**Product:** an automatic machine that packs filled bottles into open cartons from above.

**Who and why**
- Small filling plants pack by hand: two people per shift, sore backs and cartons packed short.
- Their maintenance room has hand tools, a drill and a small lathe. Wear parts must be simple to replace.

**What it must do**
- First format: eight one-litre bottles, 80 mm diameter, 240 mm tall, 1.1 kg each, in a carton 340 x 200 x 245 mm.
- Other cartons: 250–450 long, 200–360 wide, 150–350 mm high. Format parts are allowed.
- 6 cartons a minute. Payload 15 kg.
- A power failure must not drop bottles.

**What it must fit**
- Bottles arrive upright in single file at 815 mm above the floor.
- Erected cartons arrive with flaps standing, and leave, at 432 mm. Both lines run the same way.
- Floor space 2200 mm along the line by 2400 mm deep; the operator's panel may stand outside it.
- Nothing above 2700 mm. Mass up to 2000 kg.
- Supply: 380 V three-phase, 5.5 kW; air at 6 bar.

**Environment and safety**
- Indoors, 5–40 °C, two shifts, drips of product, daily wiping.
- Nobody may reach moving parts while it runs. Controls to ISO 13849-1 and IEC 60204-1.

**Business**
- 40 machines a year.
- Selling price about €60,000; build cost about €36,000.
- We are a general machine builder with machining, fabrication, painting and assembly. Outside suppliers offer castings, mouldings, gears, heat treatment, profiles, glass and automation components.

# The design

**What one carton asks of the machine**

Six cartons a minute leave 10 s each. Eight bottles weigh 8.7 kg, but the lift is sized for 15 kg. The bottles stand 383 mm higher than the cartons, so the machine must lift a group, carry it across and lower it to the carton's floor. With the two lines side by side, the group's centre moves 433 mm level, and the head's pivot works between 1520 and 1037 mm above the floor.

**An arm hung from the roof**

A gantry could make those moves. It needs a ram with 483 mm of travel, a vertical drive that rides along, and long guides over open cartons. Those guides want long, straight seats on a welded frame, which must be machined or shimmed after welding. A six-axis robot must carry the head as well, about 38 kg in all, and brings six drives for a move in one plane. Neither helps the build cost.

I hang a two-link arm under the roof: 600 mm to the elbow and 425 mm to the wrist. Both motors stay on the frame. One turns the upper arm; the other turns a 150 mm crank, whose rod moves the forearm. Two more parallelograms keep the head level. A third motor at the wrist could do that too, but it adds a drive, moving power cables and a brake. The linkage stays level without power.

**Shoulder torque**

The shoulder is worst with the upper arm level. Payload, head and forearm give (15 + 23 + 21) kg x 9.81 x 0.6 m = 347 N m. With the upper arm and links I estimate 492 N m. A 100:1 planetary reducer rated at 520 N m, 900 peak, is chosen for it; the motor gives 7.2 x 100 = 720 N m before losses. The margin is only about 5%, on an estimate and before acceleration; torque over a whole cycle must be worked out.

The forearm never comes level. Its longest horizontal lever is 425 x cos 45.5° = 298 mm, so head and payload ask (15 + 23) x 9.81 x 0.298 = 111 N m of the crank. It gets the same drive, so there is one spare to stock.

Each brake holds 8 x 100 = 800 N m at its joint: above the load, below the reducer's peak.

**Plates, pins and bearings**

At 40 machines a year a casting pattern or mould is hard to pay back. The arm is S355 plate, cut to outline, with its seats machined afterwards. The upper arm has two cranked plates of 25.4 mm. At the lightening slots, 900 N m gives 900,000 / 53,600 = 17 N/mm², so strength does not set the thickness. It gives stiffness and 20 mm of thread for the elbow pins' bolts, and costs shoulder torque.

The forearm plates and drop bars are 19 mm. Pins, drums and ties are turned from C45. Elbow and wrist run on sealed 6206 bearings. The levelling rod and the lower link sit beside the elbow plate and try to tilt it, so that plate has a crossed roller bearing.

**Lining up two reducers in a welded roof**

The frame is S235 tube; the columns are 100 x 100 x 8. Each reducer bolts to a 15.9 mm plate whose seat is milled while the plate is loose. Both plates are then welded in on a mandrel that holds the seats in line to 0.2 mm. The left reducer sets the axis. The right seat is 0.6 mm larger than the spigot's nominal size, and a spherical roller bearing between arm and crank takes the remaining error. No large machine has to take the whole frame.

**Eight bottles at once**

The bottles stand touching at 80 mm pitch. Fingers would need moving parts in the 38 mm gaps between the caps, so eight bellows cups grip the 42 mm caps from above. Over a 34 mm seal, 0.7 bar gives 0.07 x 908 = 64 N; a bottle weighs 11 N. The cups hang from a milled 6061 manifold that slides out to the rear for a format change. With the bottles on the carton's floor, the manifold is still 52 mm above the carton's edge.

**Making the group**

A pusher with a 150 mm stroke moves four bottles off the chain, then four more behind them. Stops, divider and pusher box the group in. A gate guides the row until it is pushed, and a clamp draws the fifth bottle back. These pieces are mostly 304 and aluminium, because product drips here.

**Cartons of many sizes**

Two slat chains carry the carton between HDPE rails. A stop fixes its leading end and a clamp holds it. Two paddles swing in between the flaps, fold out the end flaps and plough the long flaps apart. Handwheels on Tr16x4 screws set the paddles' height and spacing; these screws lock themselves. Motors here would cost more and move only at a format change.

**Bought parts, cables and hose**

Motors, reducers, cylinders, bearings, chains, glass doors, the pendant's case and joints, and electrics are bought. The servos' cables run along the roof and never flex. Only the vacuum hose crosses the arm's joints: it runs through both ties and round the outside of each pivot. Air equipment stays outside the electrical cabinet.

**Building and servicing it**

The frame is welded and painted, then the left reducer and hub go in. The arm is joined on the bench and lowered through the open roof. The stub, the right reducer with its crank, the motors and the rods follow. Covers, conveyors, station, cabinet and glass come last. A worn carton rail slides off once its one pin is driven out.

**Check against the brief**

- *First format:* met by size. The group is 320 x 160 mm in a carton 332 x 192 mm inside. That leaves 6 mm at each end, so soft or skewed cartons are to be tested.
- *Other cartons:* missed for the tallest and the widest ones. The settings cover length about 200 to 472 mm, width 197 to 408, and height 80 to 430 with 100 mm flaps. Longer flaps take their extra length off the height: with flaps of half its width, a carton 360 mm wide may be 430 - 80 = 350 mm high, which is all the brief asks. A station that rose 30 mm less would stop at 320. But at the station's highest setting the paddles reach up to 941 mm, and the head carries its bottles in at 919; taller bottles hang lower still. Even for a carton 200 mm wide and 350 mm high the paddles stand at 941 - 80 = 861 mm, while bottles 345 mm tall would hang down to 919 - 105 = 814. Before release a higher path past the raised paddles must be worked out within the arm's range; the program doesn't have it yet. Paddles and cup stems for each format are to be tested. A group filling a 360 mm wide carton is 352 mm deep, the grouping plate only 313; a deeper plate or two lifts must be worked out.
- *Six a minute:* to be tested. At 90°/s the arm's main moves take about 2.7 s before acceleration.
- *15 kg:* to be tested, on the estimate of 492 N m against 520.
- *Line heights:* met, 815 and 432 mm; both run the same way.
- *Floor space:* to be tested once the side guards are drawn; 1990 x 2100 mm without them and the pendant.
- *Height:* met, about 2370 mm with the arm on its upper buffer.
- *Mass:* to be tested with all guards on; 1800 kg without the new ones.
- *Supply:* met. Motors and 24 V supply total 2 x 1.5 + 2 x 0.37 + 0.24 = 4.0 kW of rated output, which leaves 1.5 kW for losses; the air equipment runs on 6 bar.
- *Power failure:* to be tested. Brakes hold the arm; a check valve and a flow valve at each cup keep the vacuum.
- *Guarding:* missed by the machine alone. The sides are open below the panes, at 1240 mm, and so far only the plant's line guards close them. The safety controller has an input for their switches. The roof is open too, about 2.1 m up, and the arm's links move above it; the reach over it must be assessed. The doors have no lock: in the 0.5 s until the air is dumped a hand can come 1600 x 0.5 = 800 mm, and the paddles work 360 mm behind the glass. They need switches with guard locking. Before release the machine must get its own guards at the open sides and over the links, with the reach through what stays open worked out to ISO 13857. These guards may use up the 210 mm of length and 200 kg still free. The model still lacks them.
- *Control standards:* to be tested. The stop button and the door switches have two channels each; the whole chain's performance level is still to be calculated.
- *Environment:* to be tested. Mostly stainless steel, aluminium and plastics stand where product drips, and the frame is painted. The carton station's horizontal guide rods and its lead screws are bare steel and must be kept oiled. Cabinet heat at 40 °C, and bearing, reducer and hose life at 6 x 60 x 16 = 5760 cartons a day, aren't shown and need sums.
- *Wear parts:* to be tested. Carton rails and suction cups come off with hand tools; the arm's pressed bearings need a puller.
- *Cost:* not costed; quotes and shop hours must be set against €36,000. Two servos instead of three, plate without tooling and hand-set format changes serve it.

Two more points stay open. At the carton's floor the arm reaches 1002 mm, and its working limit is 1007, so shorter bottles need longer cup stems, not drawn yet. Also, the buffers protect the doors, but only the controller keeps the head off the carton station; a hard stop or a safe position limit must be added.

design.py (build123d, millimetres) builds the pieces and their assembly, and ends with product, the parts list, where each made piece names the folder of its shop programs. Its other words: bodies: what moves as one, the first standing still; joins: how the copies of a body hold; joints: a tree, each at 0 in the pose drawn; stops: copies that meet at the end of a range; loops: pins that close a linkage; couples: gears, screws, belts and cables; cables: drawn only; order: each copy with the way it comes from, and how far; show: about six seconds of the product at work; yearly: how many are made in a year; spec: the ratings, loads, sizes and flows of such a product; drives: what moves each axis; tools: tool points with their payload; unit: two parts of one bought reducer or screw. Part 1 of 7:

FILE: design.py
"""Top-load bottle case packer: a two-servo linkage arm hung from the roof of a glazed four-post cell."""
from functools import cache
from math import acos, atan2, cos, degrees, hypot, radians, sin, tan

from build123d import *


X, Y, Z = Vector(1, 0, 0), Vector(0, 1, 0), Vector(0, 0, 1)
CUT = Mode.SUBTRACT
SIDES, ORIGIN = (-1, 1), [(0, 0, 0)]


def polar(r, angle, about=(0, 0)):
    return about[0] + r * cos(radians(angle)), about[1] + r * sin(radians(angle))


def around(middle, size):
    return middle - size / 2, middle + size / 2


# ---------------------------------------------------------------- sizes: stock and threads
LINER_T, SKIN, HOOD_T, STRIP_T = 1.52, 1.9, 2.28, 3.04  # sheet gauges
T5, T6, T10, T13, T16, T19, T25 = 4.76, 6.35, 9.53, 12.7, 15.88, 19.05, 25.4  # plate gauges
PITCH = {4: 0.7, 5: 0.8, 6: 1, 8: 1.25, 10: 1.5, 12: 1.75, 16: 2, 24: 3}
CLEAR = {4: 4.5, 5: 5.5, 6: 6.6, 8: 9, 10: 11}
CLINCH_HOLE, RIVET_HOLE, WASHER_T = 8.7, 9, 1.6  # M6 clinch nut and rivet nut; M6 and M8 washers
DIAMOND_PLAY, DIAMOND_LAND = 0.04, 0.2  # a diamond pin clocks what a pilot or round dowel centres: off its head; its lands as a share of its diameter
DIAMOND_STEP, DIAMOND_GRIP = 2, 0.02  # its shank is so much thicker than its head; onto the shank (p6)
EDGE_BREAK = 0.3  # on the cut edges of sheet and plate; it is not drawn
PILOT_PLAY, SEAT_GRIP, RING_GRIP = 0.03, 0.01, 0.02  # off a spigot; onto a bearing seat (k5); off a bore that holds an outer ring (N7)

# ---------------------------------------------------------------- sizes: cell
HALF_X, HALF_Y = 750, 1000  # fascia planes
POST_REACH, POST_PROUD, SOFFIT, POST_RETURN, COVER_GAP = 180, 50, 115, 40, 2
TUBE, WALL, INSET = 100, 8, 60  # frame tube and its centre behind the fascia
COLUMN_X, COLUMN_Y = HALF_X - INSET, HALF_Y - INSET
BAY_X, BAY_Y = COLUMN_X - TUBE / 2, COLUMN_Y - TUBE / 2
FOOT_Z, FOOT_REACH, FOOT_D = 57, 230, 125
BASE_Z, SILL_Z, BASE_TOP, ROOF_Z, ROOF_TOP = 120, 260, 340, 1855, 2118
COVER_PLAY = 3  # covers, fascias and skirts are so much higher inside than the welded frame; shims take it up
BEAM_TOP = ROOF_TOP - COVER_PLAY
SKIRT_TOP, SOFFIT_Z, DECK_Z = BASE_TOP + SKIN, ROOF_Z - SKIN, BASE_TOP + T6
BEARER, BEARER_WALL, BEARER_Y = 80, 6, (-780, -600, -240, 300, 760)
CROSS_Y, CROSS_H = 140, 80  # cross beam
DUCT_D, CORNER_DUCT_D, CORNER_DUCT_Z = 44, 25, 2060  # cable ways
ROOF_HOLDERS, ROOF_RUN, EJECTOR_X, EJECTOR = (480, 60), BEAM_TOP + 29, -270, (150, 60, 70)  # on the cross beam
EJECTOR_SCREWS = [(EJECTOR_X + s * (EJECTOR[0] / 2 + 8), CROSS_Y) for s in SIDES]
END_SCREWS, SIDE_SCREWS, DECK_SCREW_X = (-350, 0, 350), (-600, 0, 600), 600
LINER_SCREW_IN, LINER_SCREW_Z, SOLE_BOLTS = 30, (600, 1310), [(92, 28), (28, 92)]
CAP_SCREWS = [(INSET + a, INSET + b) for a, b in ((-30, 30), (30, -30), (-30, -30), (30, 30))]
TRENCH = 136  # half the gap for the carton conveyor
GLASS_T, PANE_Z, PANE_END, PANE_BOLT_AT, PANE_SCREW_IN = 8, 1240, 814, 28, INSET - LINER_SCREW_IN
GLASS_HOLE, BUTTON_D, BUTTON_T, ANGLE, ANGLE_T = 14, 24, 4, 40, 6  # nylon buttons and pads keep metal off the glass
PANE_BRACKETS = {-1: (-650, 0, 650), 1: (-650, -130)}
DOOR_T, DOOR_HALF, DOOR_PIVOT, DOOR_GAP, PIVOT_SPAN = 10, 562, 505, 10, 28
BAR_D, BAR_WALL, BAR_X, BAR_OUT, BAR_Z, STANDOFF_Z = 32, 2, -425, 80, (354, 1864), (470, 1750)
SWITCH_X, BUFFER_X, SWITCH_IN, SWITCH_SPAN, MAGNET_T = -510, -400, 26, 32, 8  # door switch and door stop

# ---------------------------------------------------------------- sizes: arm (places are y, z; depths are from its middle plane)
ARM_X, WRIST = 60, (-420, 1335)
FOREARM, FOREARM_DIR = 425, -115.5
UPPER_ARM, UPPER_DIR = 600, -25
KINK, KNEE_R = 22, 150  # cranked behind the fascia so that the head reaches the carton's floor
CRANK, CRANK_DIR = 150, 50
LEVEL_UP, LEVEL_DIR, LEVEL_BACK = 235, 58, 165  # pivots of the two levelling parallelograms
ELBOW = polar(-FOREARM, FOREARM_DIR, WRIST)
SHOULDER = polar(-UPPER_ARM, UPPER_DIR, ELBOW)
CRANK_PIN, TAIL_PIN = polar(CRANK, CRANK_DIR, SHOULDER), polar(CRANK, CRANK_DIR, ELBOW)
FIXED_PIN, TOP_PIN = polar(LEVEL_UP, LEVEL_DIR, SHOULDER), polar(LEVEL_UP, LEVEL_DIR, ELBOW)
REAR_PIN, WRIST_REAR_PIN = polar(LEVEL_BACK, 0, ELBOW), polar(LEVEL_BACK, 0, WRIST)
UPPER_IN, PLATE_IN, FOREARM_IN, BLADE_IN, LINK_IN = 52, 79, 94, 36, 53
UPPER_OUT, FOREARM_OUT, DROP_OUT = UPPER_IN + T25, FOREARM_IN + T19, UPPER_IN + T19
UPPER_W, UPPER_R, UPPER_TIE_AT, ELBOW_R, WRIST_R = 96, 70, 210, 72, 55
UPPER_TIE = polar(UPPER_TIE_AT, 180 - KINK, (UPPER_ARM, 0))
TIE_D, TIE_PCD, TIE_DOWEL_D, TIE_DOWEL_IN = 42, 26, 10, 14  # a dowel in each end of a tie lines up its plates
PIN_D, PIN_SHANK, PIN_FLANGE, PIN_FLANGE_T, PIN_PCD = 30, 40, 96, 10, 72
BEARING_D, BEARING_W, BEARING_LIP, LOCKNUT_W = 62, 16, 55, 7  # 6206, KM6
THIN_D, THIN_W, LINK_BEARING_D, LINK_BEARING_W = 55, 10, 42, 12  # crossed roller ring 3010, 6004
THIN_LIP, RETAINER_D, RETAINER_RECESS, RETAINER_PCD, RETAINER_SCREWS = THIN_D - 6, 79, 80, 67, 6  # a retainer clamps the crossed roller's outer ring to its shoulder
RETAINER_LIP, RETAINER_STEP, RETAINER_GAP = 1.4, 2, 0.2  # it reaches over the ring, and stands off the floor of its recess
ROLLER_W, WRIST_FLOAT = 25, 1  # sealed 22206; the left wrist bearing slides so far either way
BEARING_IN = FOREARM_OUT - BEARING_W
DRUM_D, DRUM_SPIGOT, DRUM_PLAY, DRUM_H, DRUM_LID, DRUM_PCD = 100, 72, 0.1, 46, 6, 84
WRIST_CAP_D, WRIST_CAP_T, WRIST_CAP_PCD = 104, 8, 86
HUB_D, HUB_PCD, HUB_PILOT, HUB_T, STUB_T, STUB_FLOAT, SHOULDER_R = 138, 114, 50, 16, 12, 3, 78  # hub and stub pass through the reducers' seats
HUB_DOWEL, HUB_DOWEL_D, HUB_DOWEL_IN = (HUB_PCD / 2, 0), 12, 14  # clocks each upper arm plate to the spacer and to the hub or the stub
GEAR_SPIGOT, GEAR_PCD, GEAR_HOLES, GEAR_FLANGE_T, GEAR_NOSE, GEAR_LENGTH = 140, 168, 12, 12, 38, 120  # size 140 flange reducer
OUTPUT_D, OUTPUT_PCD, OUTPUT_DOWEL_D, CRANK_RECESS = 100, 80, 6, 3
SERVO_SQUARE, SERVO_SPIGOT, SERVO_PCD, SERVO_SHAFT, SERVO_LENGTH, SERVO_FLANGE_T = 130, 110, 145, 22, 185, 12  # 130 frame
BALL_D, BALL_W, EYE_REACH, COLLAR = 20, 25, 56, 6  # SA20 rod end
LEVEL_X, DRIVE_X = BLADE_IN - COLLAR - BALL_W / 2, FOREARM_OUT + COLLAR + BALL_W / 2  # between the upper arm's plates; beside the forearm
CRANK_IN = DRIVE_X + BALL_W / 2 + COLLAR
OUTPUT_X = CRANK_IN + T25 - CRANK_RECESS
SEAT_X, SPOT_D, SPOT_DEPTH = OUTPUT_X + GEAR_NOSE, 182, 1  # spot faces under the reducers' flanges
GEAR_SEAT = {-1: GEAR_SPIGOT, 1: GEAR_SPIGOT + 0.6}  # the left reducer sets the axis; the right one has room to centre on the stub's bearing
BEAM_OUT = SEAT_X + SPOT_DEPTH
BEAM_IN = BEAM_OUT - T16
LEVER_W, FLAG, FLAG_DIR, BUFFER_D, BUFFER_L = 52, 103, 79, 40, 40  # crank and zero flag meet buffers 2 degrees beyond each end of their ranges
BUFFERS = {-1: (polar(FLAG, 10), polar(FLAG, 148)), 1: (polar(158, 19), polar(FLAG, 148))}
HOLDER_Y, HOLDER_Z, CLIP_ASIDE, CLIP_D = (-280, -130), 2072, 16, 13  # cable holders on the drive beams; the hose's clip
ZERO_R, ZERO_DIRS, SENSOR_HOLE = 108, {-1: FLAG_DIR, 1: CRANK_DIR}, 18.5  # zero switches
BRACKET_Z, BRACKET_SCREWS = 2071, [(x, z) for x in (5, 74) for z in (2050, 2092)]
DROP, DROP_W, DROP_SCREW_Y = 203, 100, 30
DROP_DOWEL_D, DROP_DOWEL_Y = 6, 14
DIAMOND_D, DIAMOND_L = 8, 10  # beside each round dowel in the drop bars
WRIST_BRACKET_SCREWS = [(-25, -94), (25, -94)]
WRIST_BRACKET_DOWELS, BRACKET_DOWEL_D = [(-38, -106), (38, -82)], 10
HOOD_TOP = WRIST[1] - DROP + HOOD_T
HOOD_L, HOOD_W, HOOD_H = 326, 170, 91
WRIST_FOOT_SCREWS = [(-30, -30), (30, 30)]
HOOD_REAR, HOOD_SCREWS, LEDGE = 22, [(a * 125, b * 55) for a in SIDES for b in SIDES], (6, 150, 30)  # the manifold slides in under the short rear flange
HEAD_PLATE, HEAD_PLATE_Z = (300, 156), HOOD_TOP - HOOD_T - T13  # inside the hood
MANIFOLD_Z, MANIFOLD_L, MANIFOLD_W, MANIFOLD_H, MANIFOLD_R, THUMB_Z = 1027, 307, 165, 48, 4, 1055
LID_Z, LID_L = MANIFOLD_Z + MANIFOLD_H, MANIFOLD_L + 2 * LEDGE[0]  # both pass with 1.2 a side
THUMB_L, THUMB_SEAT_D, THUMB_SEAT, THUMB_IN = 16, 8.5, 4, 4.5  # the thumb screws run in the ledges, and their tips centre and clamp the manifold in two drilled seats
CHAMBER, CHAMBER_R, HOSE_AT, HOSE_HOLE = (262, 108, 24), 12, (-14, 0), 14
CORD, GROOVE_W, GROOVE_H, GROOVE_OUT = 3, 4, 2.3, 6  # O-ring 238 x 3, squeezed 23 %; its middle from the chamber's wall
LID_SCREWS = [(a, b) for a in (-140, -47, 47, 140) for b in (-72, 72)]
BOTTLE_D, BOTTLE_H, CAP_D, CAP_H, CAP_TOP = 80, 240, 42, 24, 974
CUP_PITCH = BOTTLE_D  # the bottles are picked as they stand, touching
CUPS = [((i - 1.5) * CUP_PITCH, (j - 0.5) * CUP_PITCH) for i in range(4) for j in range(2)]

# ---------------------------------------------------------------- sizes: conveyors and table (heights in a track are from the chain's top)
CHAIN_W, CHAIN_T, CHAIN_PITCH, HINGE_W, HINGE_H, SPROCKET_D, SPROCKET_W = 82.5, 4, 38.1, 42, 9, 124, 60  # 820 slat chain; its slats lie on the 19 tooth sprocket's guide rings
TRACK, SHAFT_D, SPACER, FOOT_H, GUIDE_PLAY = 92, 25, 25, 20, 1
WEAR_T, BED_W, BED_T, BED_SHORT, WEAR_SCREWS = 16, 80, 10, 65, (100, 140)
BED_TOP, GROOVE_FLOOR = -CHAIN_T - WEAR_T, -CHAIN_T - HINGE_H - GUIDE_PLAY
TRACK_OUT, AXLE_Z, SPACER_Z = TRACK / 2 + T6, -CHAIN_T - SPROCKET_D / 2, BED_TOP - BED_T - SPACER / 2
RETURN_D, RETURN_AXLE = 32, 16  # rollers under the return run
RETURN_Z = 2 * AXLE_Z - RETURN_D / 2
SIDE_TOP, TAKE_UP, FOOT_SCREW_Y = -7.5, 12, 14  # the idler's slots take up more than one link
FLANGE_SPAN, FLANGE_T, WORM_PCD, WORM_FLANGE_T = 99, 13, 90, 9  # UCFLPL205; flange FA of a size 050 worm box
CARTON_Y, CARTON_TOP, CARTON_TRACKS, CARTON_ENDS, CARTON_AXLES = WRIST[0], 432, 79, (-990, 990), (-915, 920)
CARTON_SPACERS, CARTON_FEET, CARTON_OUT = (-780, -50, 740), (-COLUMN_X, COLUMN_X), CARTON_TRACKS + TRACK_OUT
CARTON_ROLLERS, BOTTLE_ROLLERS = (-645, -215, 215, 645), (-570, -205, 160)
CARTON_L, CARTON_W, CARTON_H, CARD, FLAP, FLAP_LEANS = 340, 200, 245, 4, 100, (60, 42)
RAIL_X, RAIL_ENDS, RAIL_Z, RAIL_IN, RAIL_T, BACKING_T = (-883, -197, 160, 617), (-1000, 810), 467, 102, 20, 8
RAIL_SCREW_Z, RAIL_REACH, RAIL_POST, RAIL_FOOT = (360, 400), 101, 19, 13  # the rails open from 197 to 408
T_NUT, T_NUT_NECK = (15, 12), (9.6, 6)  # DIN 508 M8 for a slot of 10: width and height, overall and of its neck
T_SLOT, T_SLOT_NECK = (16, 13), (10.5, 5.5)  # in the rail's back; the nuts seat on the backing and leave the rail free
RAIL_H, RAIL_ANCHOR_X = 36, sum(RAIL_ENDS) / 2  # one pin fixes each rail lengthwise
STOP_X, STOP_STROKE, STOP_BODY = ARM_X + CARTON_L / 2 + 10.5, 35, 45
STOP_SHIFT = 27  # the stop and the right flap opener fix the leading end of every carton; both move so far for cartons 470 to 500 long
STOP_Y, STOP_SCREWS = CARTON_Y + CARTON_TRACKS - TRACK_OUT - STOP_BODY / 2, [(-21, 320), (21, 393)]
EYE_X, EYE_Z, EYE_OUT, POST_T = (125, -235), 505, 10, 10  # on the rear rail
SLIDE, SLIDE_STROKE, SLIDE_PLATE, SLIDE_GAP = (64, 33, 63), 30, 10, 2  # compact guided cylinder of the gate and both clamps
SLIDE_SCREWS, SLIDE_TAPS, PAD_D, PAD_L = [(-13, -53), (13, -10)], around(0, 44), 20, 24
SLIDE_REACH = SLIDE_GAP + SLIDE_PLATE
CARTON_CLAMP_X, CARTON_CLAMP_Z = -380, RAIL_Z + 10 + T6
CARTON_CLAMP_Y = CARTON_Y + CARTON_W / 2 - 6 + SLIDE_STROKE + PAD_L + SLIDE_REACH  # its pads press the carton 4 in against the front rail
BOTTLE_Y, BOTTLE_TOP, BOTTLE_ENDS, BOTTLE_AXLES = 200, 815, (-860, 480), (-778, 410)
BOTTLE_SPACERS, TABLE_X, TABLE_Y, TABLE_TOP, LEG, LEG_WALL = (-680, -258, 280), (-610, 200), (-130, 450), 655, 40, 3
PLATE_X, PLATE_SCREW_X, PLATE_Z, PLATE_EDGE = (-250, 260), (-200, 140), BOTTLE_TOP + SIDE_TOP + T6, BOTTLE_Y - CHAIN_W / 2 - 2
PUSH_STROKE, PUSH_Y, PUSH_Z = 150, 242.5, 862
PICK_Y, ROW_X, POCKET_PLAY = PUSH_Y - PUSH_STROKE - BOTTLE_D, around(ARM_X, 4 * BOTTLE_D), 0.5  # pusher, stops and divider box the group in under the cups
FRONT_STOP_Y, FRONT_STOP_SCREWS, END_STOP_X, END_STOP_SCREWS = PICK_Y - BOTTLE_D - POCKET_PLAY - 10, (-60, 180), ROW_X[1] + T19 / 2, (-30, 110)
DIVIDER_X, DIVIDER_SCREWS = ROW_X[0] - POCKET_PLAY, [(ROW_X[0] - 13, y) for y in (-30, 70)]
GUIDE_X, GUIDE_Z, GUIDE_D, GUIDE_ENDS, POST_SCREW_Z = (-520, -300), (844, 880), 10, (-772, ROW_X[0] - 3), (705, 780)
GATE_T, GATE_TOP, GATE_H, GATE_WEB = HOOD_T, BOTTLE_TOP - 0.6, 45, BOTTLE_Y - TRACK_OUT - 1  # as lowered
GATE_Z = GATE_TOP - GATE_H - SLIDE_REACH
BOTTLE_CLAMP_X, BOTTLE_CLAMP_Y, BOTTLE_CLAMP_Z = ROW_X[0] - BOTTLE_D / 2 - 3, 297, PUSH_Z - SLIDE[1] / 2  # its pads draw the fifth bottle back from the row
CLAMP_SHELF_SCREWS = [(BOTTLE_CLAMP_X, z) for z in (755, 790)]
COUNTER_X, COUNTER_Z, SPLICE_X = -215, 1030, (-627, -575)
SHELF_Z, SHELF_SCREWS, PUSHER_Y = 838, [(ARM_X + a, z) for a in (-40, 40) for z in (755, 790)], (PUSH_Y + 21, PUSH_Y + 211)
PUSHER_SCREWS = [(ARM_X + a, b) for a in (-22, 22) for b in (290, 420)]

# ---------------------------------------------------------------- sizes: carton station
STATION_X, STATION_Y, STATION_TOP, STATION_SCREW_Y = 340, -840, 1020, (-872, -772)
UPRIGHT_Y, UPRIGHT_D, CROSS_RAIL, CROSS_RAIL_TOP = -800, 20, 25, 772
CARRIAGE_Y, CARRIAGE_Z, WAY_SPAN, WAY_D, END_BLOCK, BLOCK_H = -765, 607, 105, 25, 50, 154
SLIDER_Y, BUSHING_L, BUSHING_HOLES = CARRIAGE_Y + 26, 67, [(a, b) for a in (-25, 25) for b in (-27, 27)]  # SC25UU
OPENER_SPAN, OPENER_Z, OPENER_DEPTH, OPENER_SCREWS = 194, 789, 70, [(a, b) for a in (-27, 27) for b in (-35, 35)]
CLAMP_X, CLAMP_W, CLAMP_D, CLAMP_FRONT, CLAMP_REAR = (55, 190), 30, 52, 25, 10
LIFT_X, LIFT_Y, CENTRE_PLATE_Z = 105, STATION_Y - LEG / 2 + CROSS_RAIL / 2, (520, CARRIAGE_Z + BLOCK_H / 2 - 4)
NUT_SHELF_Z = 537  # the nut clears the base rail and the cross rail at the ends of its travel
WHEEL_NOTCH_W, WHEEL_NOTCH_H, WHEEL_NOTCH_R = 84, 45, 10  # the centre plate rises past the handwheel's rim for the highest cartons
BASE_RAIL_T, BASE_RAIL_SCREWS = 10, [(x, LIFT_Y) for x in around(0, 280)]
LEAD_D, LEAD_PITCH, LEAD_LENGTH, JOURNAL_D, JOURNAL_H, JOURNAL_SPAN, NUT_D, NUT_SPAN = 16, 4, 422, 12, 14, 22, 26, 17.5  # Tr16x4
THRUST_T, THRUST_COLLAR, WHEEL_FLAT = 2, 12, 5  # a bronze washer and a pinned collar carry each screw's load
COLLAR_Z = JOURNAL_H + THRUST_T + 0.1
WHEEL_STANDOFF, HOLDER_X, HOLDER_T = 40, -49, 15
NUT_POCKET_W, NUT_POCKET_DEPTH = 48, 15  # the end block takes the lead nut's flange and screws for the longest cartons
CARTON_HEIGHTS, UPRIGHT_BORE, STOP_COLLAR_H = (80, 430), 20.5, 12  # paddles and rail rods are change parts for other widths and for low cartons
LIFT_RANGE = tuple(height - CARTON_H for height in CARTON_HEIGHTS)
PADDLE_TIP, PADDLE_SLOPE, PADDLE_SWING, PADDLE_ARMS = polar(85, -105), 35, 120, around(0, 90)  # inward and up from the shaft, with the flaps spread
PADDLE_EDGE, PADDLE_NOTCH = [(0, 74), (42, 102), (58, 126), (68, 156)], (57, 95)  # from its tip, and half its width

# ---------------------------------------------------------------- sizes: cabinet and pendant
CABINET_X, CABINET_Y, CABINET_LIP = (HALF_X - SOFFIT, 890), (45, 812), 30
VENT_X, VENT_Z, VENT_HOLE, VENT_SPAN, EARTH_AT = 766, (1570, 737), 92, 52, (796, 819)
MOUNT_X, MOUNT_Y, MOUNT_Z = 656, (115, 750), (790, 1780)
MOUNT_FACE, MOUNT_SCREWS = MOUNT_X + T6, [(y, z) for y in (135, 730) for z in (830, 1760)]
WALL_UNITS = {"Servo drive": ((85, 200, 180), [(215, 1610), (325, 1610)]), "Inverter": ((72, 170, 140), [(445, 1610), (540, 1610)]),
              "Mains filter": ((60, 190, 90), [(650, 1610)])}  # width, height, depth; places
AIR_UNIT, AIR_UNIT_AT, AIR_CLIPS = (90, 200, 90), (840, 800), [(811, z) for z in (1300, 1750)]  # outside the rear wall
ISLAND, ISLAND_AT, VALVES, VALVE_PITCH = (250, 110, 70), (600, 520), 7, 28  # outside the wall toward the cell
DIN_Z, WIREWAY_Z, DIN_Y = (1330, 1100, 880), (1450, 1210, 985), (160, 700)
DIN_SCREWS = (DIN_Y[0] + 12, DIN_Y[1] - 12)
DIN_UNITS = {"Motion controller": ((150, 100, 85), [(280, 0)]), "Safety relay": ((45, 100, 115), [(430, 0)]), "Power supply": ((63, 125, 115), [(580, 0)]),
             "Servo breaker": ((54, 85, 70), [(310, 1)]), "Breaker": ((54, 85, 70), [(375, 1), (440, 1)]), "Contactor": ((45, 85, 95), [(560, 1)]),
             "Terminal strip": ((420, 50, 45), [(430, 2)])}  # places: y and rail
ISOLATOR_AT, ISOLATOR_BODY, ISOLATOR_SPAN = (845, 1100), (60, 55), 24  # main switch in the rear wall
DOOR_EARTH, FRAME_EARTH = (740, 800), (715, BEARER_Y[3])
CABINET_DOOR, CABINET_SWING, HINGE_AT, HINGE_Z, LOCK_AT = 17, 120, (891, 827), (560, 1640), [(102, 720), (102, 1470)]
SEAL_IN, SEAL_W, SEAL_H = 8, 14, 16.9  # hollow door seal, squeezed 11 %
GLANDS = {"mains": (835, 130), "carton motor": (835, 560), "bottle motor": (835, 600), "island": (835, 640), "air unit": (835, 690)}
SKIRT_DUCT, DECK_DUCTS = (680, 298), {-1: [(300, -690)], 1: [(595, 520), (595, 690)]}
LANES = {"left servo": (0, 12, 11), "right servo": (0, -12, 11), "left encoder": (11, 8, 7), "right encoder": (11, -8, 7), "left zero": (-10, 9, 5), "right zero": (-10, -9, 5),
         "front door": (11, 0, 5), "rear door": (17, 0, 5), "screen": (-12, 0, 9), "stop": (0, -3, 5), "ejector": (0, 3, 5)}  # through the cabinet's top: x, y, diameter
PENDANT_X, BOOM_Z, BOOM, BOOM_WALL, BOOM_R, SOCKET = 1170, 2226, 65, 4, 14, 84
BOOM_X, DOWN_Z = (770, 1110), (1268, 2165)
CASE_Z, CASE_W, CASE_H, CASE_D, CASE_RIM, SEAM = 1048, 390, 324, 120, 44, 1


# ---------------------------------------------------------------- features
def block(x, y, z, mode=Mode.ADD):
    """A box between two values of each coordinate."""
    with Locations((sum(x) / 2, sum(y) / 2, sum(z) / 2)):
        Box(abs(x[1] - x[0]), abs(y[1] - y[0]), abs(z[1] - z[0]), mode=mode)


def on(point, normal=Z, x_dir=None):
    """The place whose z is that normal."""
    normal = Vector(normal)
    return Plane(origin=point, z_dir=normal, x_dir=x_dir or (Y if abs(normal.X) > 0.9 else X)).location


def pegs(d, points, along, length, mode=Mode.ADD):
    with Locations(*[on(p, along) for p in points]):
        Cylinder(d / 2, length, align=(Align.CENTER, Align.CENTER, Align.MIN), mode=mode)


def holes(d, points, along, depth):
    pegs(d, points, along, depth, CUT)


def cones(d, points, along, depth):
    with Locations(*[on(p, along) for p in points]):
        Cone(d / 2, 0, depth, align=(Align.CENTER, Align.CENTER, Align.MIN), mode=CUT)


def tapped(m, points, along, depth, pitch=None):
    """Blind threads; the core hole goes three pitches deeper and ends in the drill's point."""
    pitch = pitch or PITCH[m]
    core, floor = round(m - pitch + 0.01, 1), depth + 3 * pitch
    holes(m, points, along, depth)
    holes(core, points, along, floor)
    cones(core, [Vector(p) + along * floor for p in points], along, 0.3 * core)


def reamed(d, points, along, depth):
    """Blind plain holes, which end in the drill's point."""
    holes(d, points, along, depth)
    cones(d, [Vector(p) + along * depth for p in points], along, 0.3 * d)


def countersunk(m, points, along, depth):
    holes(CLEAR[m], points, along, depth)
    cones(2.24 * m, points, along, 1.12 * m)


def circle_of(pcd, count, z=0, start=None, about=(0, 0)):
    return [(*polar(pcd / 2, (180 / count if start is None else start) + 360 * k / count, about), z) for k in range(count)]


def at_z(points, z):
    return [(*p, z) for p in points]


def outline(points, plane=Plane.XY):
    """A polygon; a third number rounds that corner."""
    ends = []
    for before, here, after in zip(points[-1:] + points[:-1], points, points[1:] + points[:1]):
        p, r = Vector(*here[:2]), here[2] if len(here) > 2 else 0
        a, b = (Vector(*before[:2]) - p).normalized(), (Vector(*after[:2]) - p).normalized()
        half = radians(a.get_angle(b)) / 2
        ends.append((p + a * (r / tan(half)), p + (a + b).normalized() * (r / sin(half) - r), p + b * (r / tan(half))) if r else (p, None, p))
    with BuildSketch(plane) as sketch:
        with BuildLine():
            for (start, middle, end), following in zip(ends, ends[1:] + ends[:1]):
                if middle is not None:
                    ThreePointArc(start, middle, end)
                Line(end, following[0])
        make_face()
    return sketch.sketch


def folded(points, t, plane=Plane.XY):
    """The section of a sheet that lies to the left of this line, bent at a radius of one thickness; plate at two."""
    line, r = [Vector(*p) for p in points], t if t < T6 else 2 * t
    ways = [(b - a).normalized() for a, b in zip(line, line[1:])]
    near, far = [], []
    for p, a, b in zip(line, ways[:1] + ways, ways + ways[-1:]):
        q, turn = p + Z.cross(a + b) * (t / (1 + a.dot(b))), a.cross(b).Z
        radii = (0, 0) if abs(turn) < 1e-6 else (r + t, r) if turn > 0 else (r, r + t)
        near.append((p.X, p.Y, radii[0]))
        far.append((q.X, q.Y, radii[1]))
    return outline(near + far[::-1], plane)


def wrapped(*circles):
    """The outline stretched round circles (x, y, r), listed anticlockwise."""
    corners = []
    for a, b in zip(circles, circles[1:] + circles[:1]):
        out = degrees(atan2(b[1] - a[1], b[0] - a[0]) - acos((a[2] - b[2]) / hypot(b[0] - a[0], b[1] - a[1])))
        corners.append((polar(a[2], out, a), polar(b[2], out, b), out))
    with BuildSketch() as sketch:
        with BuildLine():
            for (start, end, out), following, c in zip(corners, corners[1:] + corners[:1], circles[1:] + circles[:1]):
                Line(start, end)
                ThreePointArc(end, polar(c[2], out + (following[2] - out) % 360 / 2, c), following[0])
        make_face()
    return sketch.sketch


def turned(points, edge=0.5):
    """A half section (r, z), anticlockwise. Square outside corners get a lead-in; a third number sets that corner's."""
    corners = []
    for before, here, after in zip(points[-1:] + points[:-1], points, points[1:] + points[:1]):
        p, size = Vector(*here[:2]), here[2] if len(here) > 2 else edge
        a, b = (Vector(*before[:2]) - p).normalized(), (Vector(*after[:2]) - p).normalized()
        corners += [p + a * size, p + b * size] if size and p.X > 0 and b.cross(a).Z > 0.999 else [p]
    return outline([(p.X, p.Y) for p in corners], Plane.XZ)


def tube_section(w, h, wall, plane, r=None):
    with BuildSketch(plane) as sketch:
        RectangleRounded(w, h, r or 2 * wall)
        RectangleRounded(w - 2 * wall, h - 2 * wall, (r or 2 * wall) - wall, mode=CUT)
    return sketch.sketch


def tube_x(x, y, z, wall=WALL):
    extrude(tube_section(y[1] - y[0], z[1] - z[0], wall, Plane((x[0], sum(y) / 2, sum(z) / 2), Y, X)), x[1] - x[0], X)


def tube_y(x, y, z, wall=WALL):
    extrude(tube_section(z[1] - z[0], x[1] - x[0], wall, Plane((sum(x) / 2, y[0], sum(z) / 2), Z, Y)), y[1] - y[0], Y)


def tube_z(x, y, z, wall=WALL):
    extrude(tube_section(x[1] - x[0], y[1] - y[0], wall, Plane((sum(x) / 2, sum(y) / 2, z[0]), X, Z)), z[1] - z[0], Z)


def rounded(x, y, r):
    return [(x[0], y[0], r), (x[1], y[0], r), (x[1], y[1], r), (x[0], y[1], r)]


def slab(x, y, z, r, mode=Mode.ADD):
    """A box with its upright corners rounded."""
    extrude(outline(rounded(x, y, r), Plane.XY.offset(z[0])), z[1] - z[0], Z, mode=mode)


def across(y):
    """The sketch plane (x, z) at that y."""
    return Plane.XZ.offset(-y)


def pan(length, width, depth, t, rear=None):
    """A sheet whose face lies at z = 0, with four flanges folded down and relieved corners; the rear one may be shorter."""
    a, b, relief, depths = length / 2, width / 2, 2 * t + 1, {-1: depth, 1: rear or depth}
    extrude(folded([(a, -depth), (a, 0), (-a, 0), (-a, -depth)], t, Plane.XZ), b - relief, both=True)
    extrude(folded([(b, -depths[1]), (b, 0), (-b, 0), (-b, -depth)], t, Plane.YZ), a - relief, both=True)
    for s in SIDES:
        block((-a, a), (s * b, s * (b - t)), (-depths[s], -relief))
        block((s * a, s * (a - t)), around(0, width - 2 * t - 1), (-depth, -relief))


def hexagon(across_flats, z, height, mode=Mode.ADD):
    extrude(outline([polar(across_flats / 2 / cos(radians(30)), 60 * k) for k in range(6)], Plane.XY.offset(z)), height, Z, mode=mode)


# ---------------------------------------------------------------- standard parts
KEY = {4: 3, 5: 4, 6: 5, 8: 6, 10: 8, 12: 10}


def shank(m, length):
    return [(0, -length), (m / 2 - 0.6, -length), (m / 2, 0.6 - length)]


@cache
def cap_screw(m, length):
    """ISO 4762"""
    head = {4: 7, 5: 8.5, 6: 10, 8: 13, 10: 16, 12: 18}[m] / 2
    with BuildPart() as part:
        revolve(turned([*shank(m, length), (m / 2, 0), (head, 0, 0), (head, m, m / 10), (0, m)]), Axis.Z)
        hexagon(KEY[m], 0.45 * m, m, CUT)
    return part.part


@cache
def button_screw(m, length):
    """ISO 7380"""
    head, high, key = {4: (3.8, 2.2, 2.5), 5: (4.75, 2.75, 3), 6: (5.25, 3.3, 4), 8: (7, 4.4, 5)}[m]
    with BuildPart() as part:
        revolve(turned([*shank(m, length), (m / 2, 0), (head, 0), (head, 0.15 * high), (0.8 * head, 0.6 * high), (0.47 * head, high), (0, high)], 0), Axis.Z)
        hexagon(key, 0.4 * high, high, CUT)
    return part.part


@cache
def flush_screw(m, length):
    """ISO 10642"""
    with BuildPart() as part:
        revolve(turned([*shank(m, length), (m / 2, -0.62 * m), (1.12 * m, 0), (0, 0)], 0), Axis.Z)
        hexagon(KEY[m] - 1, -0.44 * m, m, CUT)
    return part.part


@cache
def hex_bolt(m, length):
    """ISO 4017"""
    flats, high = {8: (13, 5.3), 10: (16, 6.4)}[m]
    with BuildPart() as part:
        revolve(turned([*shank(m, length), (m / 2, 0), (0, 0)], 0), Axis.Z)
        hexagon(flats, 0, high)
    return part.part


@cache
def set_screw(m, length):
    """ISO 4026"""
    with BuildPart() as part:
        revolve(turned([*shank(m, length), (m / 2, 0), (0, 0)], 0), Axis.Z)
        hexagon(m / 2, -m / 2, m, CUT)
    return part.part


@cache
def nut(m, flats, high):
    with BuildPart() as part:
        hexagon(flats, 0, high)
        holes(m, [(0, 0, 0)], Z, high)
    return part.part


@cache
def nylon_nut(m):
    """ISO 7040"""
    flats, high, top = {8: (13, 6.8, 9.2), 10: (16, 8.4, 11.4)}[m]
    with BuildPart() as part:
        hexagon(flats, 0, high)
        pegs(0.85 * flats, ORIGIN, Z, top)
        holes(m, ORIGIN, Z, top)
    return part.part


@cache
def dowel(d, length):
    """ISO 2338 m6"""
    with BuildPart() as part:
        revolve(turned([(0, 0), (d / 2, 0), (d / 2, length), (0, length)], d / 10), Axis.Z)
    return part.part


def diamond_pin(d, shank, head):
    """The shank is pressed into a blind hole below z = 0, and the mating piece shuts it in. The head bears on two lands only, and gives way along x, where the pilot or the round dowel stands."""
    r, land, waist, shank_r = (d - DIAMOND_PLAY) / 2, DIAMOND_LAND * d / 2, 0.3 * d, (d + DIAMOND_STEP + DIAMOND_GRIP) / 2
    with BuildPart() as part:
        revolve(turned([(0, 0), (r, 0, 0), (r, head), (0, head)], d / 10), Axis.Z)
        extrude(outline([(waist, 0), (land, r), (-land, r), (-waist, 0), (-land, -r), (land, -r)]), head, Z, mode=Mode.INTERSECT)
        revolve(turned([(0, -shank), (shank_r, -shank), (shank_r, 0, 0), (0, 0)]), Axis.Z)
    return part.part


def make_clinch_nut():
    """M6; its body lies on the sheet."""
    with BuildPart() as part:
        revolve(turned([(3, -0.9), (CLINCH_HOLE / 2, -0.9), (CLINCH_HOLE / 2, 0), (5.5, 0), (5.5, 4), (3, 4)], 0), Axis.Z)
    return part.part


@cache
def ring(bore, outside, width, edge=0):
    with BuildPart() as part:
        revolve(turned([(bore / 2, 0), (outside / 2, 0), (outside / 2, width), (bore / 2, width)], edge), Axis.Z)
    return part.part


def raceway(r, width, play):
    """The groove in which the balls or rollers hold both rings together."""
    half = width / 5 - play
    return [(r + play, width / 2 - half, 0), (r - 1.5 + play, width / 2 - half, 0), (r - 1.5 + play, width / 2 + half, 0), (r + play, width / 2 + half, 0)]


@cache
def inner_ring(bore, outside, width):
    r = (bore + 0.32 * (outside - bore)) / 2
    with BuildPart() as part:
        revolve(turned([(bore / 2, 0), (r, 0), *raceway(r, width, 0), (r, width), (bore / 2, width)], 0), Axis.Z)
    return part.part


@cache
def outer_ring(bore, outside, width):
    """With its balls or rollers and its seals or cage, which lie below the rings' faces."""
    r, race, play = (bore + 0.32 * (outside - bore)) / 2, (outside - 0.3 * (outside - bore)) / 2, 0.05
    with BuildPart() as part:
        revolve(turned([(r + play, 0.5), (race, 0.5), (race, 0), (outside / 2, 0, 0.3), (outside / 2, width, 0.3), (race, width), (race, width - 0.5), (r + play, width - 0.5),
                        *raceway(r, width, play)[::-1]], 0), Axis.Z)
    return part.part


def parallel_key(width, height, length):
    """DIN 6885 A"""
    with BuildPart() as part:
        with BuildSketch():
            SlotOverall(length, width, rotation=90)
        extrude(amount=height)
    return part.part


def make_locknut():
    """KM6, M30 x 1.5"""
    with BuildPart() as part:
        revolve(turned([(15, 0), (19, 0), (22.5, 2), (22.5, LOCKNUT_W), (15, LOCKNUT_W)], 0), Axis.Z)
        with PolarLocations(22.5, 4):
            Box(4, 5, 20, mode=CUT)
    return part.part


def make_levelling_foot():
    with BuildPart() as part:
        revolve(turned([(0, 0), (FOOT_D / 2, 0, 1), (FOOT_D / 2, 9), (24, 15), (18, 21), (18, 40), (12, 40), (12, 130, 1.5), (0, 130)], 0), Axis.Z)
    return part.part


def make_sensor():
    """The M18 x 1 barrel of a proximity switch or photocell, with its M12 socket; it looks along -z."""
    with BuildPart() as part:
        revolve(turned([(0, 0), (9, 0), (9, 66), (6, 66), (6, 80), (0, 80)]), Axis.Z)
    return part.part


# ---------------------------------------------------------------- welded frame (corner pieces are built about the cell's corner)
COLUMN_SPAN = around(INSET, TUBE)


def make_column():
    with BuildPart() as part:
        tube_z(COLUMN_SPAN, COLUMN_SPAN, (FOOT_Z + T25, ROOF_TOP - T10))
        holes(CORNER_DUCT_D, [(COLUMN_SPAN[1], INSET, CORNER_DUCT_Z)], -X, WALL)
    return part.part


def make_foot_plate():
    a, b = COLUMN_SPAN[0] - 2, COLUMN_SPAN[1]
    with BuildPart() as part:
        extrude(outline([(a, a, 4), (FOOT_REACH, a, 4), (FOOT_REACH, b, 10), (b, FOOT_REACH, 10), (a, FOOT_REACH, 4)]), T25, Z)
        holes(24, [(INSET, INSET, 0)], Z, T25)
        holes(8, at_z(SOLE_BOLTS, 0), Z, T25)
    return part.part


def make_gusset():
    high = BASE_Z - FOOT_Z - T25
    with BuildPart() as part:
        extrude(outline([(0, 0), (112, 0), (70, high), (0, high)]), T10 / 2, both=True)
    return part.part


def make_column_cap():
    with BuildPart() as part:
        slab(COLUMN_SPAN, COLUMN_SPAN, (0, T10), 2 * WALL)
        holes(8, at_z(CAP_SCREWS, 0), Z, T10)
        holes(40, [(INSET, INSET, 0)], Z, T10)
    return part.part


def pivot_screws(z):
    """Of a door's pivot, from the middle of the fascia's plane."""
    return [(DOOR_PIVOT, INSET + s * PIVOT_SPAN, z) for s in SIDES]


def switch_screws(z):
    return [(x + s * SWITCH_SPAN, INSET + SWITCH_IN, z) for x in (SWITCH_X, BUFFER_X) for s in SIDES]


def make_base_end_beam():
    with BuildPart() as part:
        tube_x((-BAY_X, BAY_X), COLUMN_SPAN, (BASE_Z, BASE_TOP))
        holes(6, [(x, INSET + 25, BASE_TOP) for x in END_SCREWS] + pivot_screws(BASE_TOP), -Z, WALL)
    return part.part


def make_base_side_beam():
    with BuildPart() as part:
        tube_y(around(0, TUBE), (-BAY_Y, BAY_Y), (BASE_Z, SILL_Z))
        holes(6, [(0, CARTON_Y + a * CARTON_TRACKS + b * FOOT_SCREW_Y, SILL_Z) for a in SIDES for b in SIDES], -Z, WALL)
    return part.part


def make_bearer():
    with BuildPart() as part:
        tube_x(around(0, 2 * (COLUMN_X + 36)), around(0, BEARER), (SILL_Z, BASE_TOP), BEARER_WALL)
        holes(6, [(s * x, 0, BASE_TOP) for s in SIDES for x in (DECK_SCREW_X, COLUMN_X)] + [(FRAME_EARTH[0], 0, BASE_TOP)], -Z, BEARER_WALL)
    return part.part


def roof_end_beam(bracket):
    with BuildPart() as part:
        tube_x((-BAY_X, BAY_X), COLUMN_SPAN, (ROOF_Z, BEAM_TOP))
        holes(6, [(x, INSET, BEAM_TOP) for x in END_SCREWS], -Z, WALL)
        holes(6, pivot_screws(ROOF_Z), Z, WALL)
        holes(5, switch_screws(ROOF_Z), Z, WALL)
        if bracket:
            holes(8, [(ARM_X + x, COLUMN_SPAN[1], z) for x, z in BRACKET_SCREWS], -Y, WALL)
    return part.part


def make_front_roof_beam():
    return roof_end_beam(True)


def make_rear_roof_beam():
    return roof_end_beam(False)


def soffit_holes(side, z, d):
    """For the pane brackets and the cabinet, about the side beam's middle."""
    holes(d, [(-side * PANE_SCREW_IN, y, z) for y in PANE_BRACKETS[side]], Z, WALL)
    if side > 0:
        holes(d, [(0, y, z) for y in BEARER_Y[3:]], Z, WALL)
        holes(DUCT_D, [(0, CROSS_Y, z)], Z, WALL)


def roof_side_beam(side):
    """The cabinet's cables rise straight through the right one."""
    with BuildPart() as part:
        tube_y(around(0, TUBE), (-BAY_Y, BAY_Y), (ROOF_Z, BEAM_TOP))
        holes(6, [(0, y, BEAM_TOP) for y in SIDE_SCREWS], -Z, WALL)
        soffit_holes(side, ROOF_Z, 6)
        if side > 0:
            holes(DUCT_D, [(0, CROSS_Y, BEAM_TOP)], -Z, WALL)
    return part.part


def make_left_roof_beam():
    return roof_side_beam(-1)


def make_right_roof_beam():
    return roof_side_beam(1)


def make_cross_beam():
    with BuildPart() as part:
        tube_x((-BAY_X, BAY_X), around(CROSS_Y, TUBE), (BEAM_TOP - CROSS_H, BEAM_TOP))
        holes(6, [(x, CROSS_Y, BEAM_TOP) for x in ROOF_HOLDERS], -Z, WALL)
        holes(5, at_z(EJECTOR_SCREWS, BEAM_TOP), -Z, WALL)
    return part.part


def reducer_screws(side, z=0):
    """The right beam's keyhole takes the place of the first."""
    return circle_of(GEAR_PCD, GEAR_HOLES, z, 0)[side > 0:]


def drive_beam(side, stock=0):
    """About the shoulder; x runs to the rear. Both are welded in while bolted to a flanged mandrel, which holds their seats in line to 0.2.
    The crank, screwed to its reducer on the bench, passes through the keyhole in the right one."""
    front, rear = -BAY_Y - SHOULDER[0], CROSS_Y - TUBE / 2 - SHOULDER[0]
    top, neck, belly = BEAM_TOP - 2 * WALL - SHOULDER[1], BEAM_TOP - CROSS_H + 2 * WALL - SHOULDER[1], -100
    with BuildPart() as part:
        extrude(outline([(front, belly), (45, belly, 100), (rear - 60, neck, 100), (rear, neck), (rear, top), (front, top)]), T16, Z)
        holes(GEAR_SEAT[side] - 2 * stock, ORIGIN, Z, T16)
        if side > 0:
            extrude(wrapped((0, 0, LEVER_W / 2 + 3), (CRANK, 0, LEVER_W / 2 + 3)), T16, Z, mode=CUT)
        if not stock:
            holes(SPOT_D, [(0, 0, T16 * (side > 0))], Z * -side, SPOT_DEPTH)
        holes(6, reducer_screws(side), Z, T16)
        holes(16, at_z(BUFFERS[side], 0), Z, T16)
        holes(SENSOR_HOLE, [(*polar(ZERO_R, ZERO_DIRS[side]), 0)], Z, T16)
        holes(6, [(y - SHOULDER[0], HOLDER_Z - SHOULDER[1], 0) for y in HOLDER_Y], Z, T16)
    return part.part


def make_drive_beam():
    return drive_beam(-1)


def make_right_drive_beam():
    return drive_beam(1)


# ---------------------------------------------------------------- covers, decks and glazing
POST_LINE = [(0, POST_REACH), (-POST_PROUD, POST_PROUD), (POST_PROUD, -POST_PROUD), (POST_REACH, 0)]
LINER_Z = (SKIRT_TOP + COVER_GAP, SOFFIT_Z - COVER_GAP)
END_HALF, SIDE_HALF = HALF_X - POST_REACH - COVER_GAP, HALF_Y - POST_REACH - COVER_GAP
SOLE_Z, SKIRT_LOW = FOOT_Z - COVER_PLAY, BASE_Z - COVER_PLAY


def liner_screws(out):
    """Places and outward normals."""
    return [(p, way) for z in LINER_SCREW_Z for p, way in (((POST_REACH + out, LINER_SCREW_IN, z), X), ((LINER_SCREW_IN, POST_REACH + out, z), Y))]


def make_post_cover():
    with BuildPart() as part:
        extrude(folded([(POST_RETURN, POST_REACH), *POST_LINE, (POST_REACH, POST_RETURN)], STRIP_T, Plane.XY.offset(SOLE_Z)), ROOF_TOP - SOLE_Z, Z)
        for z in ((SOLE_Z, BASE_TOP + 5), (ROOF_Z - 5, ROOF_TOP)):  # the return flanges clear the beams
            block((POST_REACH - 10, POST_REACH + 1), (7, POST_RETURN), z, CUT)
            block((7, POST_RETURN), (POST_REACH - 10, POST_REACH + 1), z, CUT)
        for p, way in liner_screws(0):
            holes(CLINCH_HOLE, [p], -way, STRIP_T)
    return part.part


def post_lid(pendant):
    with BuildPart() as part:
        extrude(outline([(*p, 2 * STRIP_T) for p in (*POST_LINE, (POST_REACH, SOFFIT), (SOFFIT, POST_REACH))]), SKIN, Z)
        holes(CLEAR[8], at_z(CAP_SCREWS if pendant else CAP_SCREWS[:2], 0), Z, SKIN)
        if pendant:
            holes(60, [(INSET, INSET, 0)], Z, SKIN)
    return part.part


def make_post_lid():
    return post_lid(False)


def make_pendant_post_lid():
    return post_lid(True)


def make_post_sole():
    """Holds the cover's lower end to the foot plate, and is forked round the foot's nut"""
    with BuildPart() as part:
        extrude(outline([(*p, 2 * STRIP_T) for p in (*POST_LINE, (110, 74), (60, 24), (24, 60), (74, 110))]), SKIN, Z)
        holes(CLEAR[8], at_z(SOLE_BOLTS, 0), Z, SKIN)
    return part.part


def make_post_liner():
    out = POST_REACH + LINER_T
    with BuildPart() as part:
        extrude(folded([(out, 4), (out, SOFFIT), (SOFFIT, out), (4, out)], LINER_T, Plane.XY.offset(LINER_Z[0])), LINER_Z[1] - LINER_Z[0], Z)
        for p, way in liner_screws(0):
            holes(CLEAR[6], [p], way, LINER_T)
    return part.part


def channel(low, high, low_lip):
    """The outer line of a fascia or skirt: inward from its face, and up."""
    return [(SOFFIT, high + SKIN), (0, high + SKIN), (0, low - SKIN), (low_lip, low - SKIN)]


def side_channel(side, line):
    """That section along a side, about the side beam's middle."""
    points = [(side * (INSET - a), z) for a, z in line]
    return folded(points[::-side], SKIN, Plane.XZ)


def make_end_fascia():
    with BuildPart() as part:
        extrude(folded(channel(ROOF_Z, ROOF_TOP, SOFFIT), SKIN, Plane.YZ), END_HALF, both=True)
        holes(CLEAR[6], [(x, INSET, ROOF_TOP) for x in END_SCREWS] + pivot_screws(SOFFIT_Z), Z, SKIN)
        holes(CLEAR[5], switch_screws(SOFFIT_Z), Z, SKIN)
    return part.part


def side_fascia(side):
    with BuildPart() as part:
        extrude(side_channel(side, channel(ROOF_Z, ROOF_TOP, SOFFIT)), SIDE_HALF, both=True)
        holes(CLEAR[6], [(0, y, ROOF_TOP) for y in SIDE_SCREWS], Z, SKIN)
        soffit_holes(side, SOFFIT_Z, CLEAR[6])
        if side > 0:
            holes(DUCT_D, [(0, CROSS_Y, ROOF_TOP)], Z, SKIN)
    return part.part


def make_left_fascia():
    return side_fascia(-1)


def make_right_fascia():
    return side_fascia(1)


def make_end_skirt():
    with BuildPart() as part:
        extrude(folded(channel(SKIRT_LOW, BASE_TOP, 40), SKIN, Plane.YZ), END_HALF, both=True)
        holes(CLEAR[6], [(x, INSET + 25, BASE_TOP) for x in END_SCREWS] + pivot_screws(BASE_TOP), Z, SKIN)
    return part.part

def side_skirt(side):
    with BuildPart() as part:
        extrude(side_channel(side, channel(SKIRT_LOW, BASE_TOP, 40)), SIDE_HALF, both=True)
        block((-TUBE, TUBE), around(CARTON_Y, 2 * TRENCH), (SILL_Z - 1, DECK_Z), CUT)
        holes(CLEAR[6], [(0, y, BASE_TOP) for y in BEARER_Y] + [(FRAME_EARTH[0] - COLUMN_X, FRAME_EARTH[1], BASE_TOP)] * (side > 0), Z, SKIN)
        if side > 0:
            holes(DUCT_D, [(INSET, *SKIRT_DUCT)], -X, SKIN)
    return part.part


def make_left_skirt():
    return side_skirt(-1)


def make_right_skirt():
    return side_skirt(1)


def deck(end, bearers, taps):
    """From the conveyor's trench to the front (-1) or rear (1) sill."""
    x, y, trench, corner = HALF_X - SOFFIT - 1, end * (HALF_Y - SOFFIT - 1), CARTON_Y + end * TRENCH, 68
    with BuildPart() as part:
        extrude(outline([(-x, trench, 3), (-x, y - end * corner, 3), (corner - x, y, 3), (x - corner, y, 3), (x, y - end * corner, 3), (x, trench, 3)]), T6, Z)
        holes(CLEAR[6], [(s * DECK_SCREW_X, b, 0) for b in bearers for s in SIDES], Z, T6)
        holes(6, at_z(taps, 0), Z, T6)
        holes(DUCT_D, at_z(DECK_DUCTS[end], 0), Z, T6)
    return part.part


STATION_SCREWS = [(s * STATION_X, y) for s in SIDES for y in STATION_SCREW_Y]
TABLE_SCREWS = [(x, y + s * 36) for x in TABLE_X for y in TABLE_Y for s in SIDES]


def make_front_deck():
    return deck(-1, BEARER_Y[:2], STATION_SCREWS + BASE_RAIL_SCREWS)


def make_rear_deck():
    return deck(1, BEARER_Y[2:], TABLE_SCREWS)


PANE_FACE, LINER_Y = GLASS_T / 2 + WASHER_T, HALF_Y - POST_REACH - LINER_T
PANE_CORNERS = {-1: ((-LINER_Y, 1), (LINER_Y, -1)), 1: ((-LINER_Y, 1), (CABINET_Y[0], -1))}  # the faces that hold a pane's lower corners, and which way they look


def pane(side, end):
    places = [(y, SOFFIT_Z - PANE_BOLT_AT) for y in PANE_BRACKETS[side]] + [(y + way * PANE_BOLT_AT, LINER_SCREW_Z[1]) for y, way in PANE_CORNERS[side]]
    with BuildPart() as part:
        block(around(0, GLASS_T), (-PANE_END, end), (PANE_Z, SOFFIT_Z - 4))
        holes(GLASS_HOLE, [(-GLASS_T / 2, y, z) for y, z in places], X, GLASS_T)
    return part.part


def make_pane_bracket():
    """x runs away from the pane, z away from the face that holds it."""
    with BuildPart() as part:
        extrude(outline([(0, 0), (ANGLE, 0), (ANGLE, ANGLE_T), (ANGLE_T, ANGLE_T), (ANGLE_T, ANGLE), (0, ANGLE)], Plane.XZ), 25, both=True)
        holes(CLEAR[6], [(PANE_SCREW_IN - PANE_FACE, 0, 0)], Z, ANGLE_T)
        holes(6, [(0, 0, PANE_BOLT_AT)], X, ANGLE_T)
    return part.part


def glass_button(m, glass):
    """Its flange lies on the glass at z = 0, and its sleeve lines the hole."""
    with BuildPart() as part:
        revolve(turned([(m / 2 + 0.2, 0.5 - glass), (m / 2 + 2, 0.5 - glass), (m / 2 + 2, 0), (BUTTON_D / 2, 0, 0), (BUTTON_D / 2, BUTTON_T, 1), (m / 2 + 0.2, BUTTON_T, 0)]), Axis.Z)
    return part.part


def make_door_glass():
    with BuildPart() as part:
        block((-DOOR_HALF, DOOR_HALF), around(INSET, DOOR_T), (SKIRT_TOP + DOOR_GAP, SOFFIT_Z - DOOR_GAP))
        for z in ((SKIRT_TOP, SKIRT_TOP + 35), (SOFFIT_Z - 35, SOFFIT_Z)):
            block((DOOR_PIVOT - 35, DOOR_HALF), around(INSET, DOOR_T), z, CUT)
        holes(GLASS_HOLE, [(BAR_X, INSET - DOOR_T / 2, z) for z in STANDOFF_Z], Y, DOOR_T)
    return part.part


def make_door_patch():
    """About the pivot, standing on the sill; the lug of the pivot ends its swing."""
    edge = DOOR_HALF - DOOR_PIVOT
    with BuildPart() as part:
        extrude(outline([(-62, 5.2), (edge, 5.2), (edge, 52), (-62, 52, 40)], Plane.XZ), 15, both=True)
        block((-62, -35), around(0, DOOR_T), (DOOR_GAP, 52), CUT)
        block((-35, edge), around(0, DOOR_T), (35, 52), CUT)
        holes(14.1, [(0, 0, 0)], Z, 26)
        with BuildSketch():
            Circle(11.5)
            Rectangle(20, 30, align=(Align.MAX, Align.CENTER), mode=CUT)
            Rectangle(4, 23)
        extrude(amount=14, mode=CUT)
    return part.part


def make_door_pivot():
    with BuildPart() as part:
        slab(around(0, 50), around(0, 76), (0, 1.8), 8)
        pegs(24, [(0, 0, 0)], Z, 5)
        pegs(14, [(0, 0, 0)], Z, 25)
        block((0, 11), around(0, 4), (0, 13))
        holes(CLEAR[6], [(0, s * PIVOT_SPAN, 0) for s in SIDES], Z, 2)
    return part.part


def make_door_bar():
    with BuildPart() as part:
        revolve(turned([(BAR_D / 2 - BAR_WALL, BAR_Z[0]), (BAR_D / 2, BAR_Z[0]), (BAR_D / 2, BAR_Z[1]), (BAR_D / 2 - BAR_WALL, BAR_Z[1])], 0), Axis.Z)
    return part.part


def make_bar_plug():
    bore = BAR_D / 2 - BAR_WALL - 0.12  # room for the glue
    with BuildPart() as part:
        revolve(turned([(0, 0), (bore - 1.5, 0), (bore - 1.5, -10), (bore, -10), (bore, 0), (BAR_D / 2, 0, 0), (BAR_D / 2, 2), (0, 2)]), Axis.Z)
    return part.part


STANDOFF_L = BAR_OUT - BAR_D / 2 - DOOR_T / 2 - WASHER_T


def make_bar_standoff():
    with BuildPart() as part:
        revolve(turned([(0, 0), (10, 0), (10, STANDOFF_L - 8), (6, STANDOFF_L), (0, STANDOFF_L)]), Axis.Z)
        tapped(8, [(0, 0, 0)], Z, 16)
    return part.part


def soffit_block(gap):
    """Hangs from the soffit, so far behind the shut door."""
    face = DOOR_T / 2 + gap - SWITCH_IN
    with BuildPart() as part:
        block(around(0, 88), (face, 12), (-5, 0))
        block(around(0, 48), (face, 12), (-32, 0))
        holes(CLEAR[5], [(s * SWITCH_SPAN, 0, 0) for s in SIDES], -Z, 5)
    return part.part


def make_door_magnet():
    with BuildPart() as part:
        slab(around(0, 48), around(0, 18), (0, MAGNET_T), 3)
    return part.part
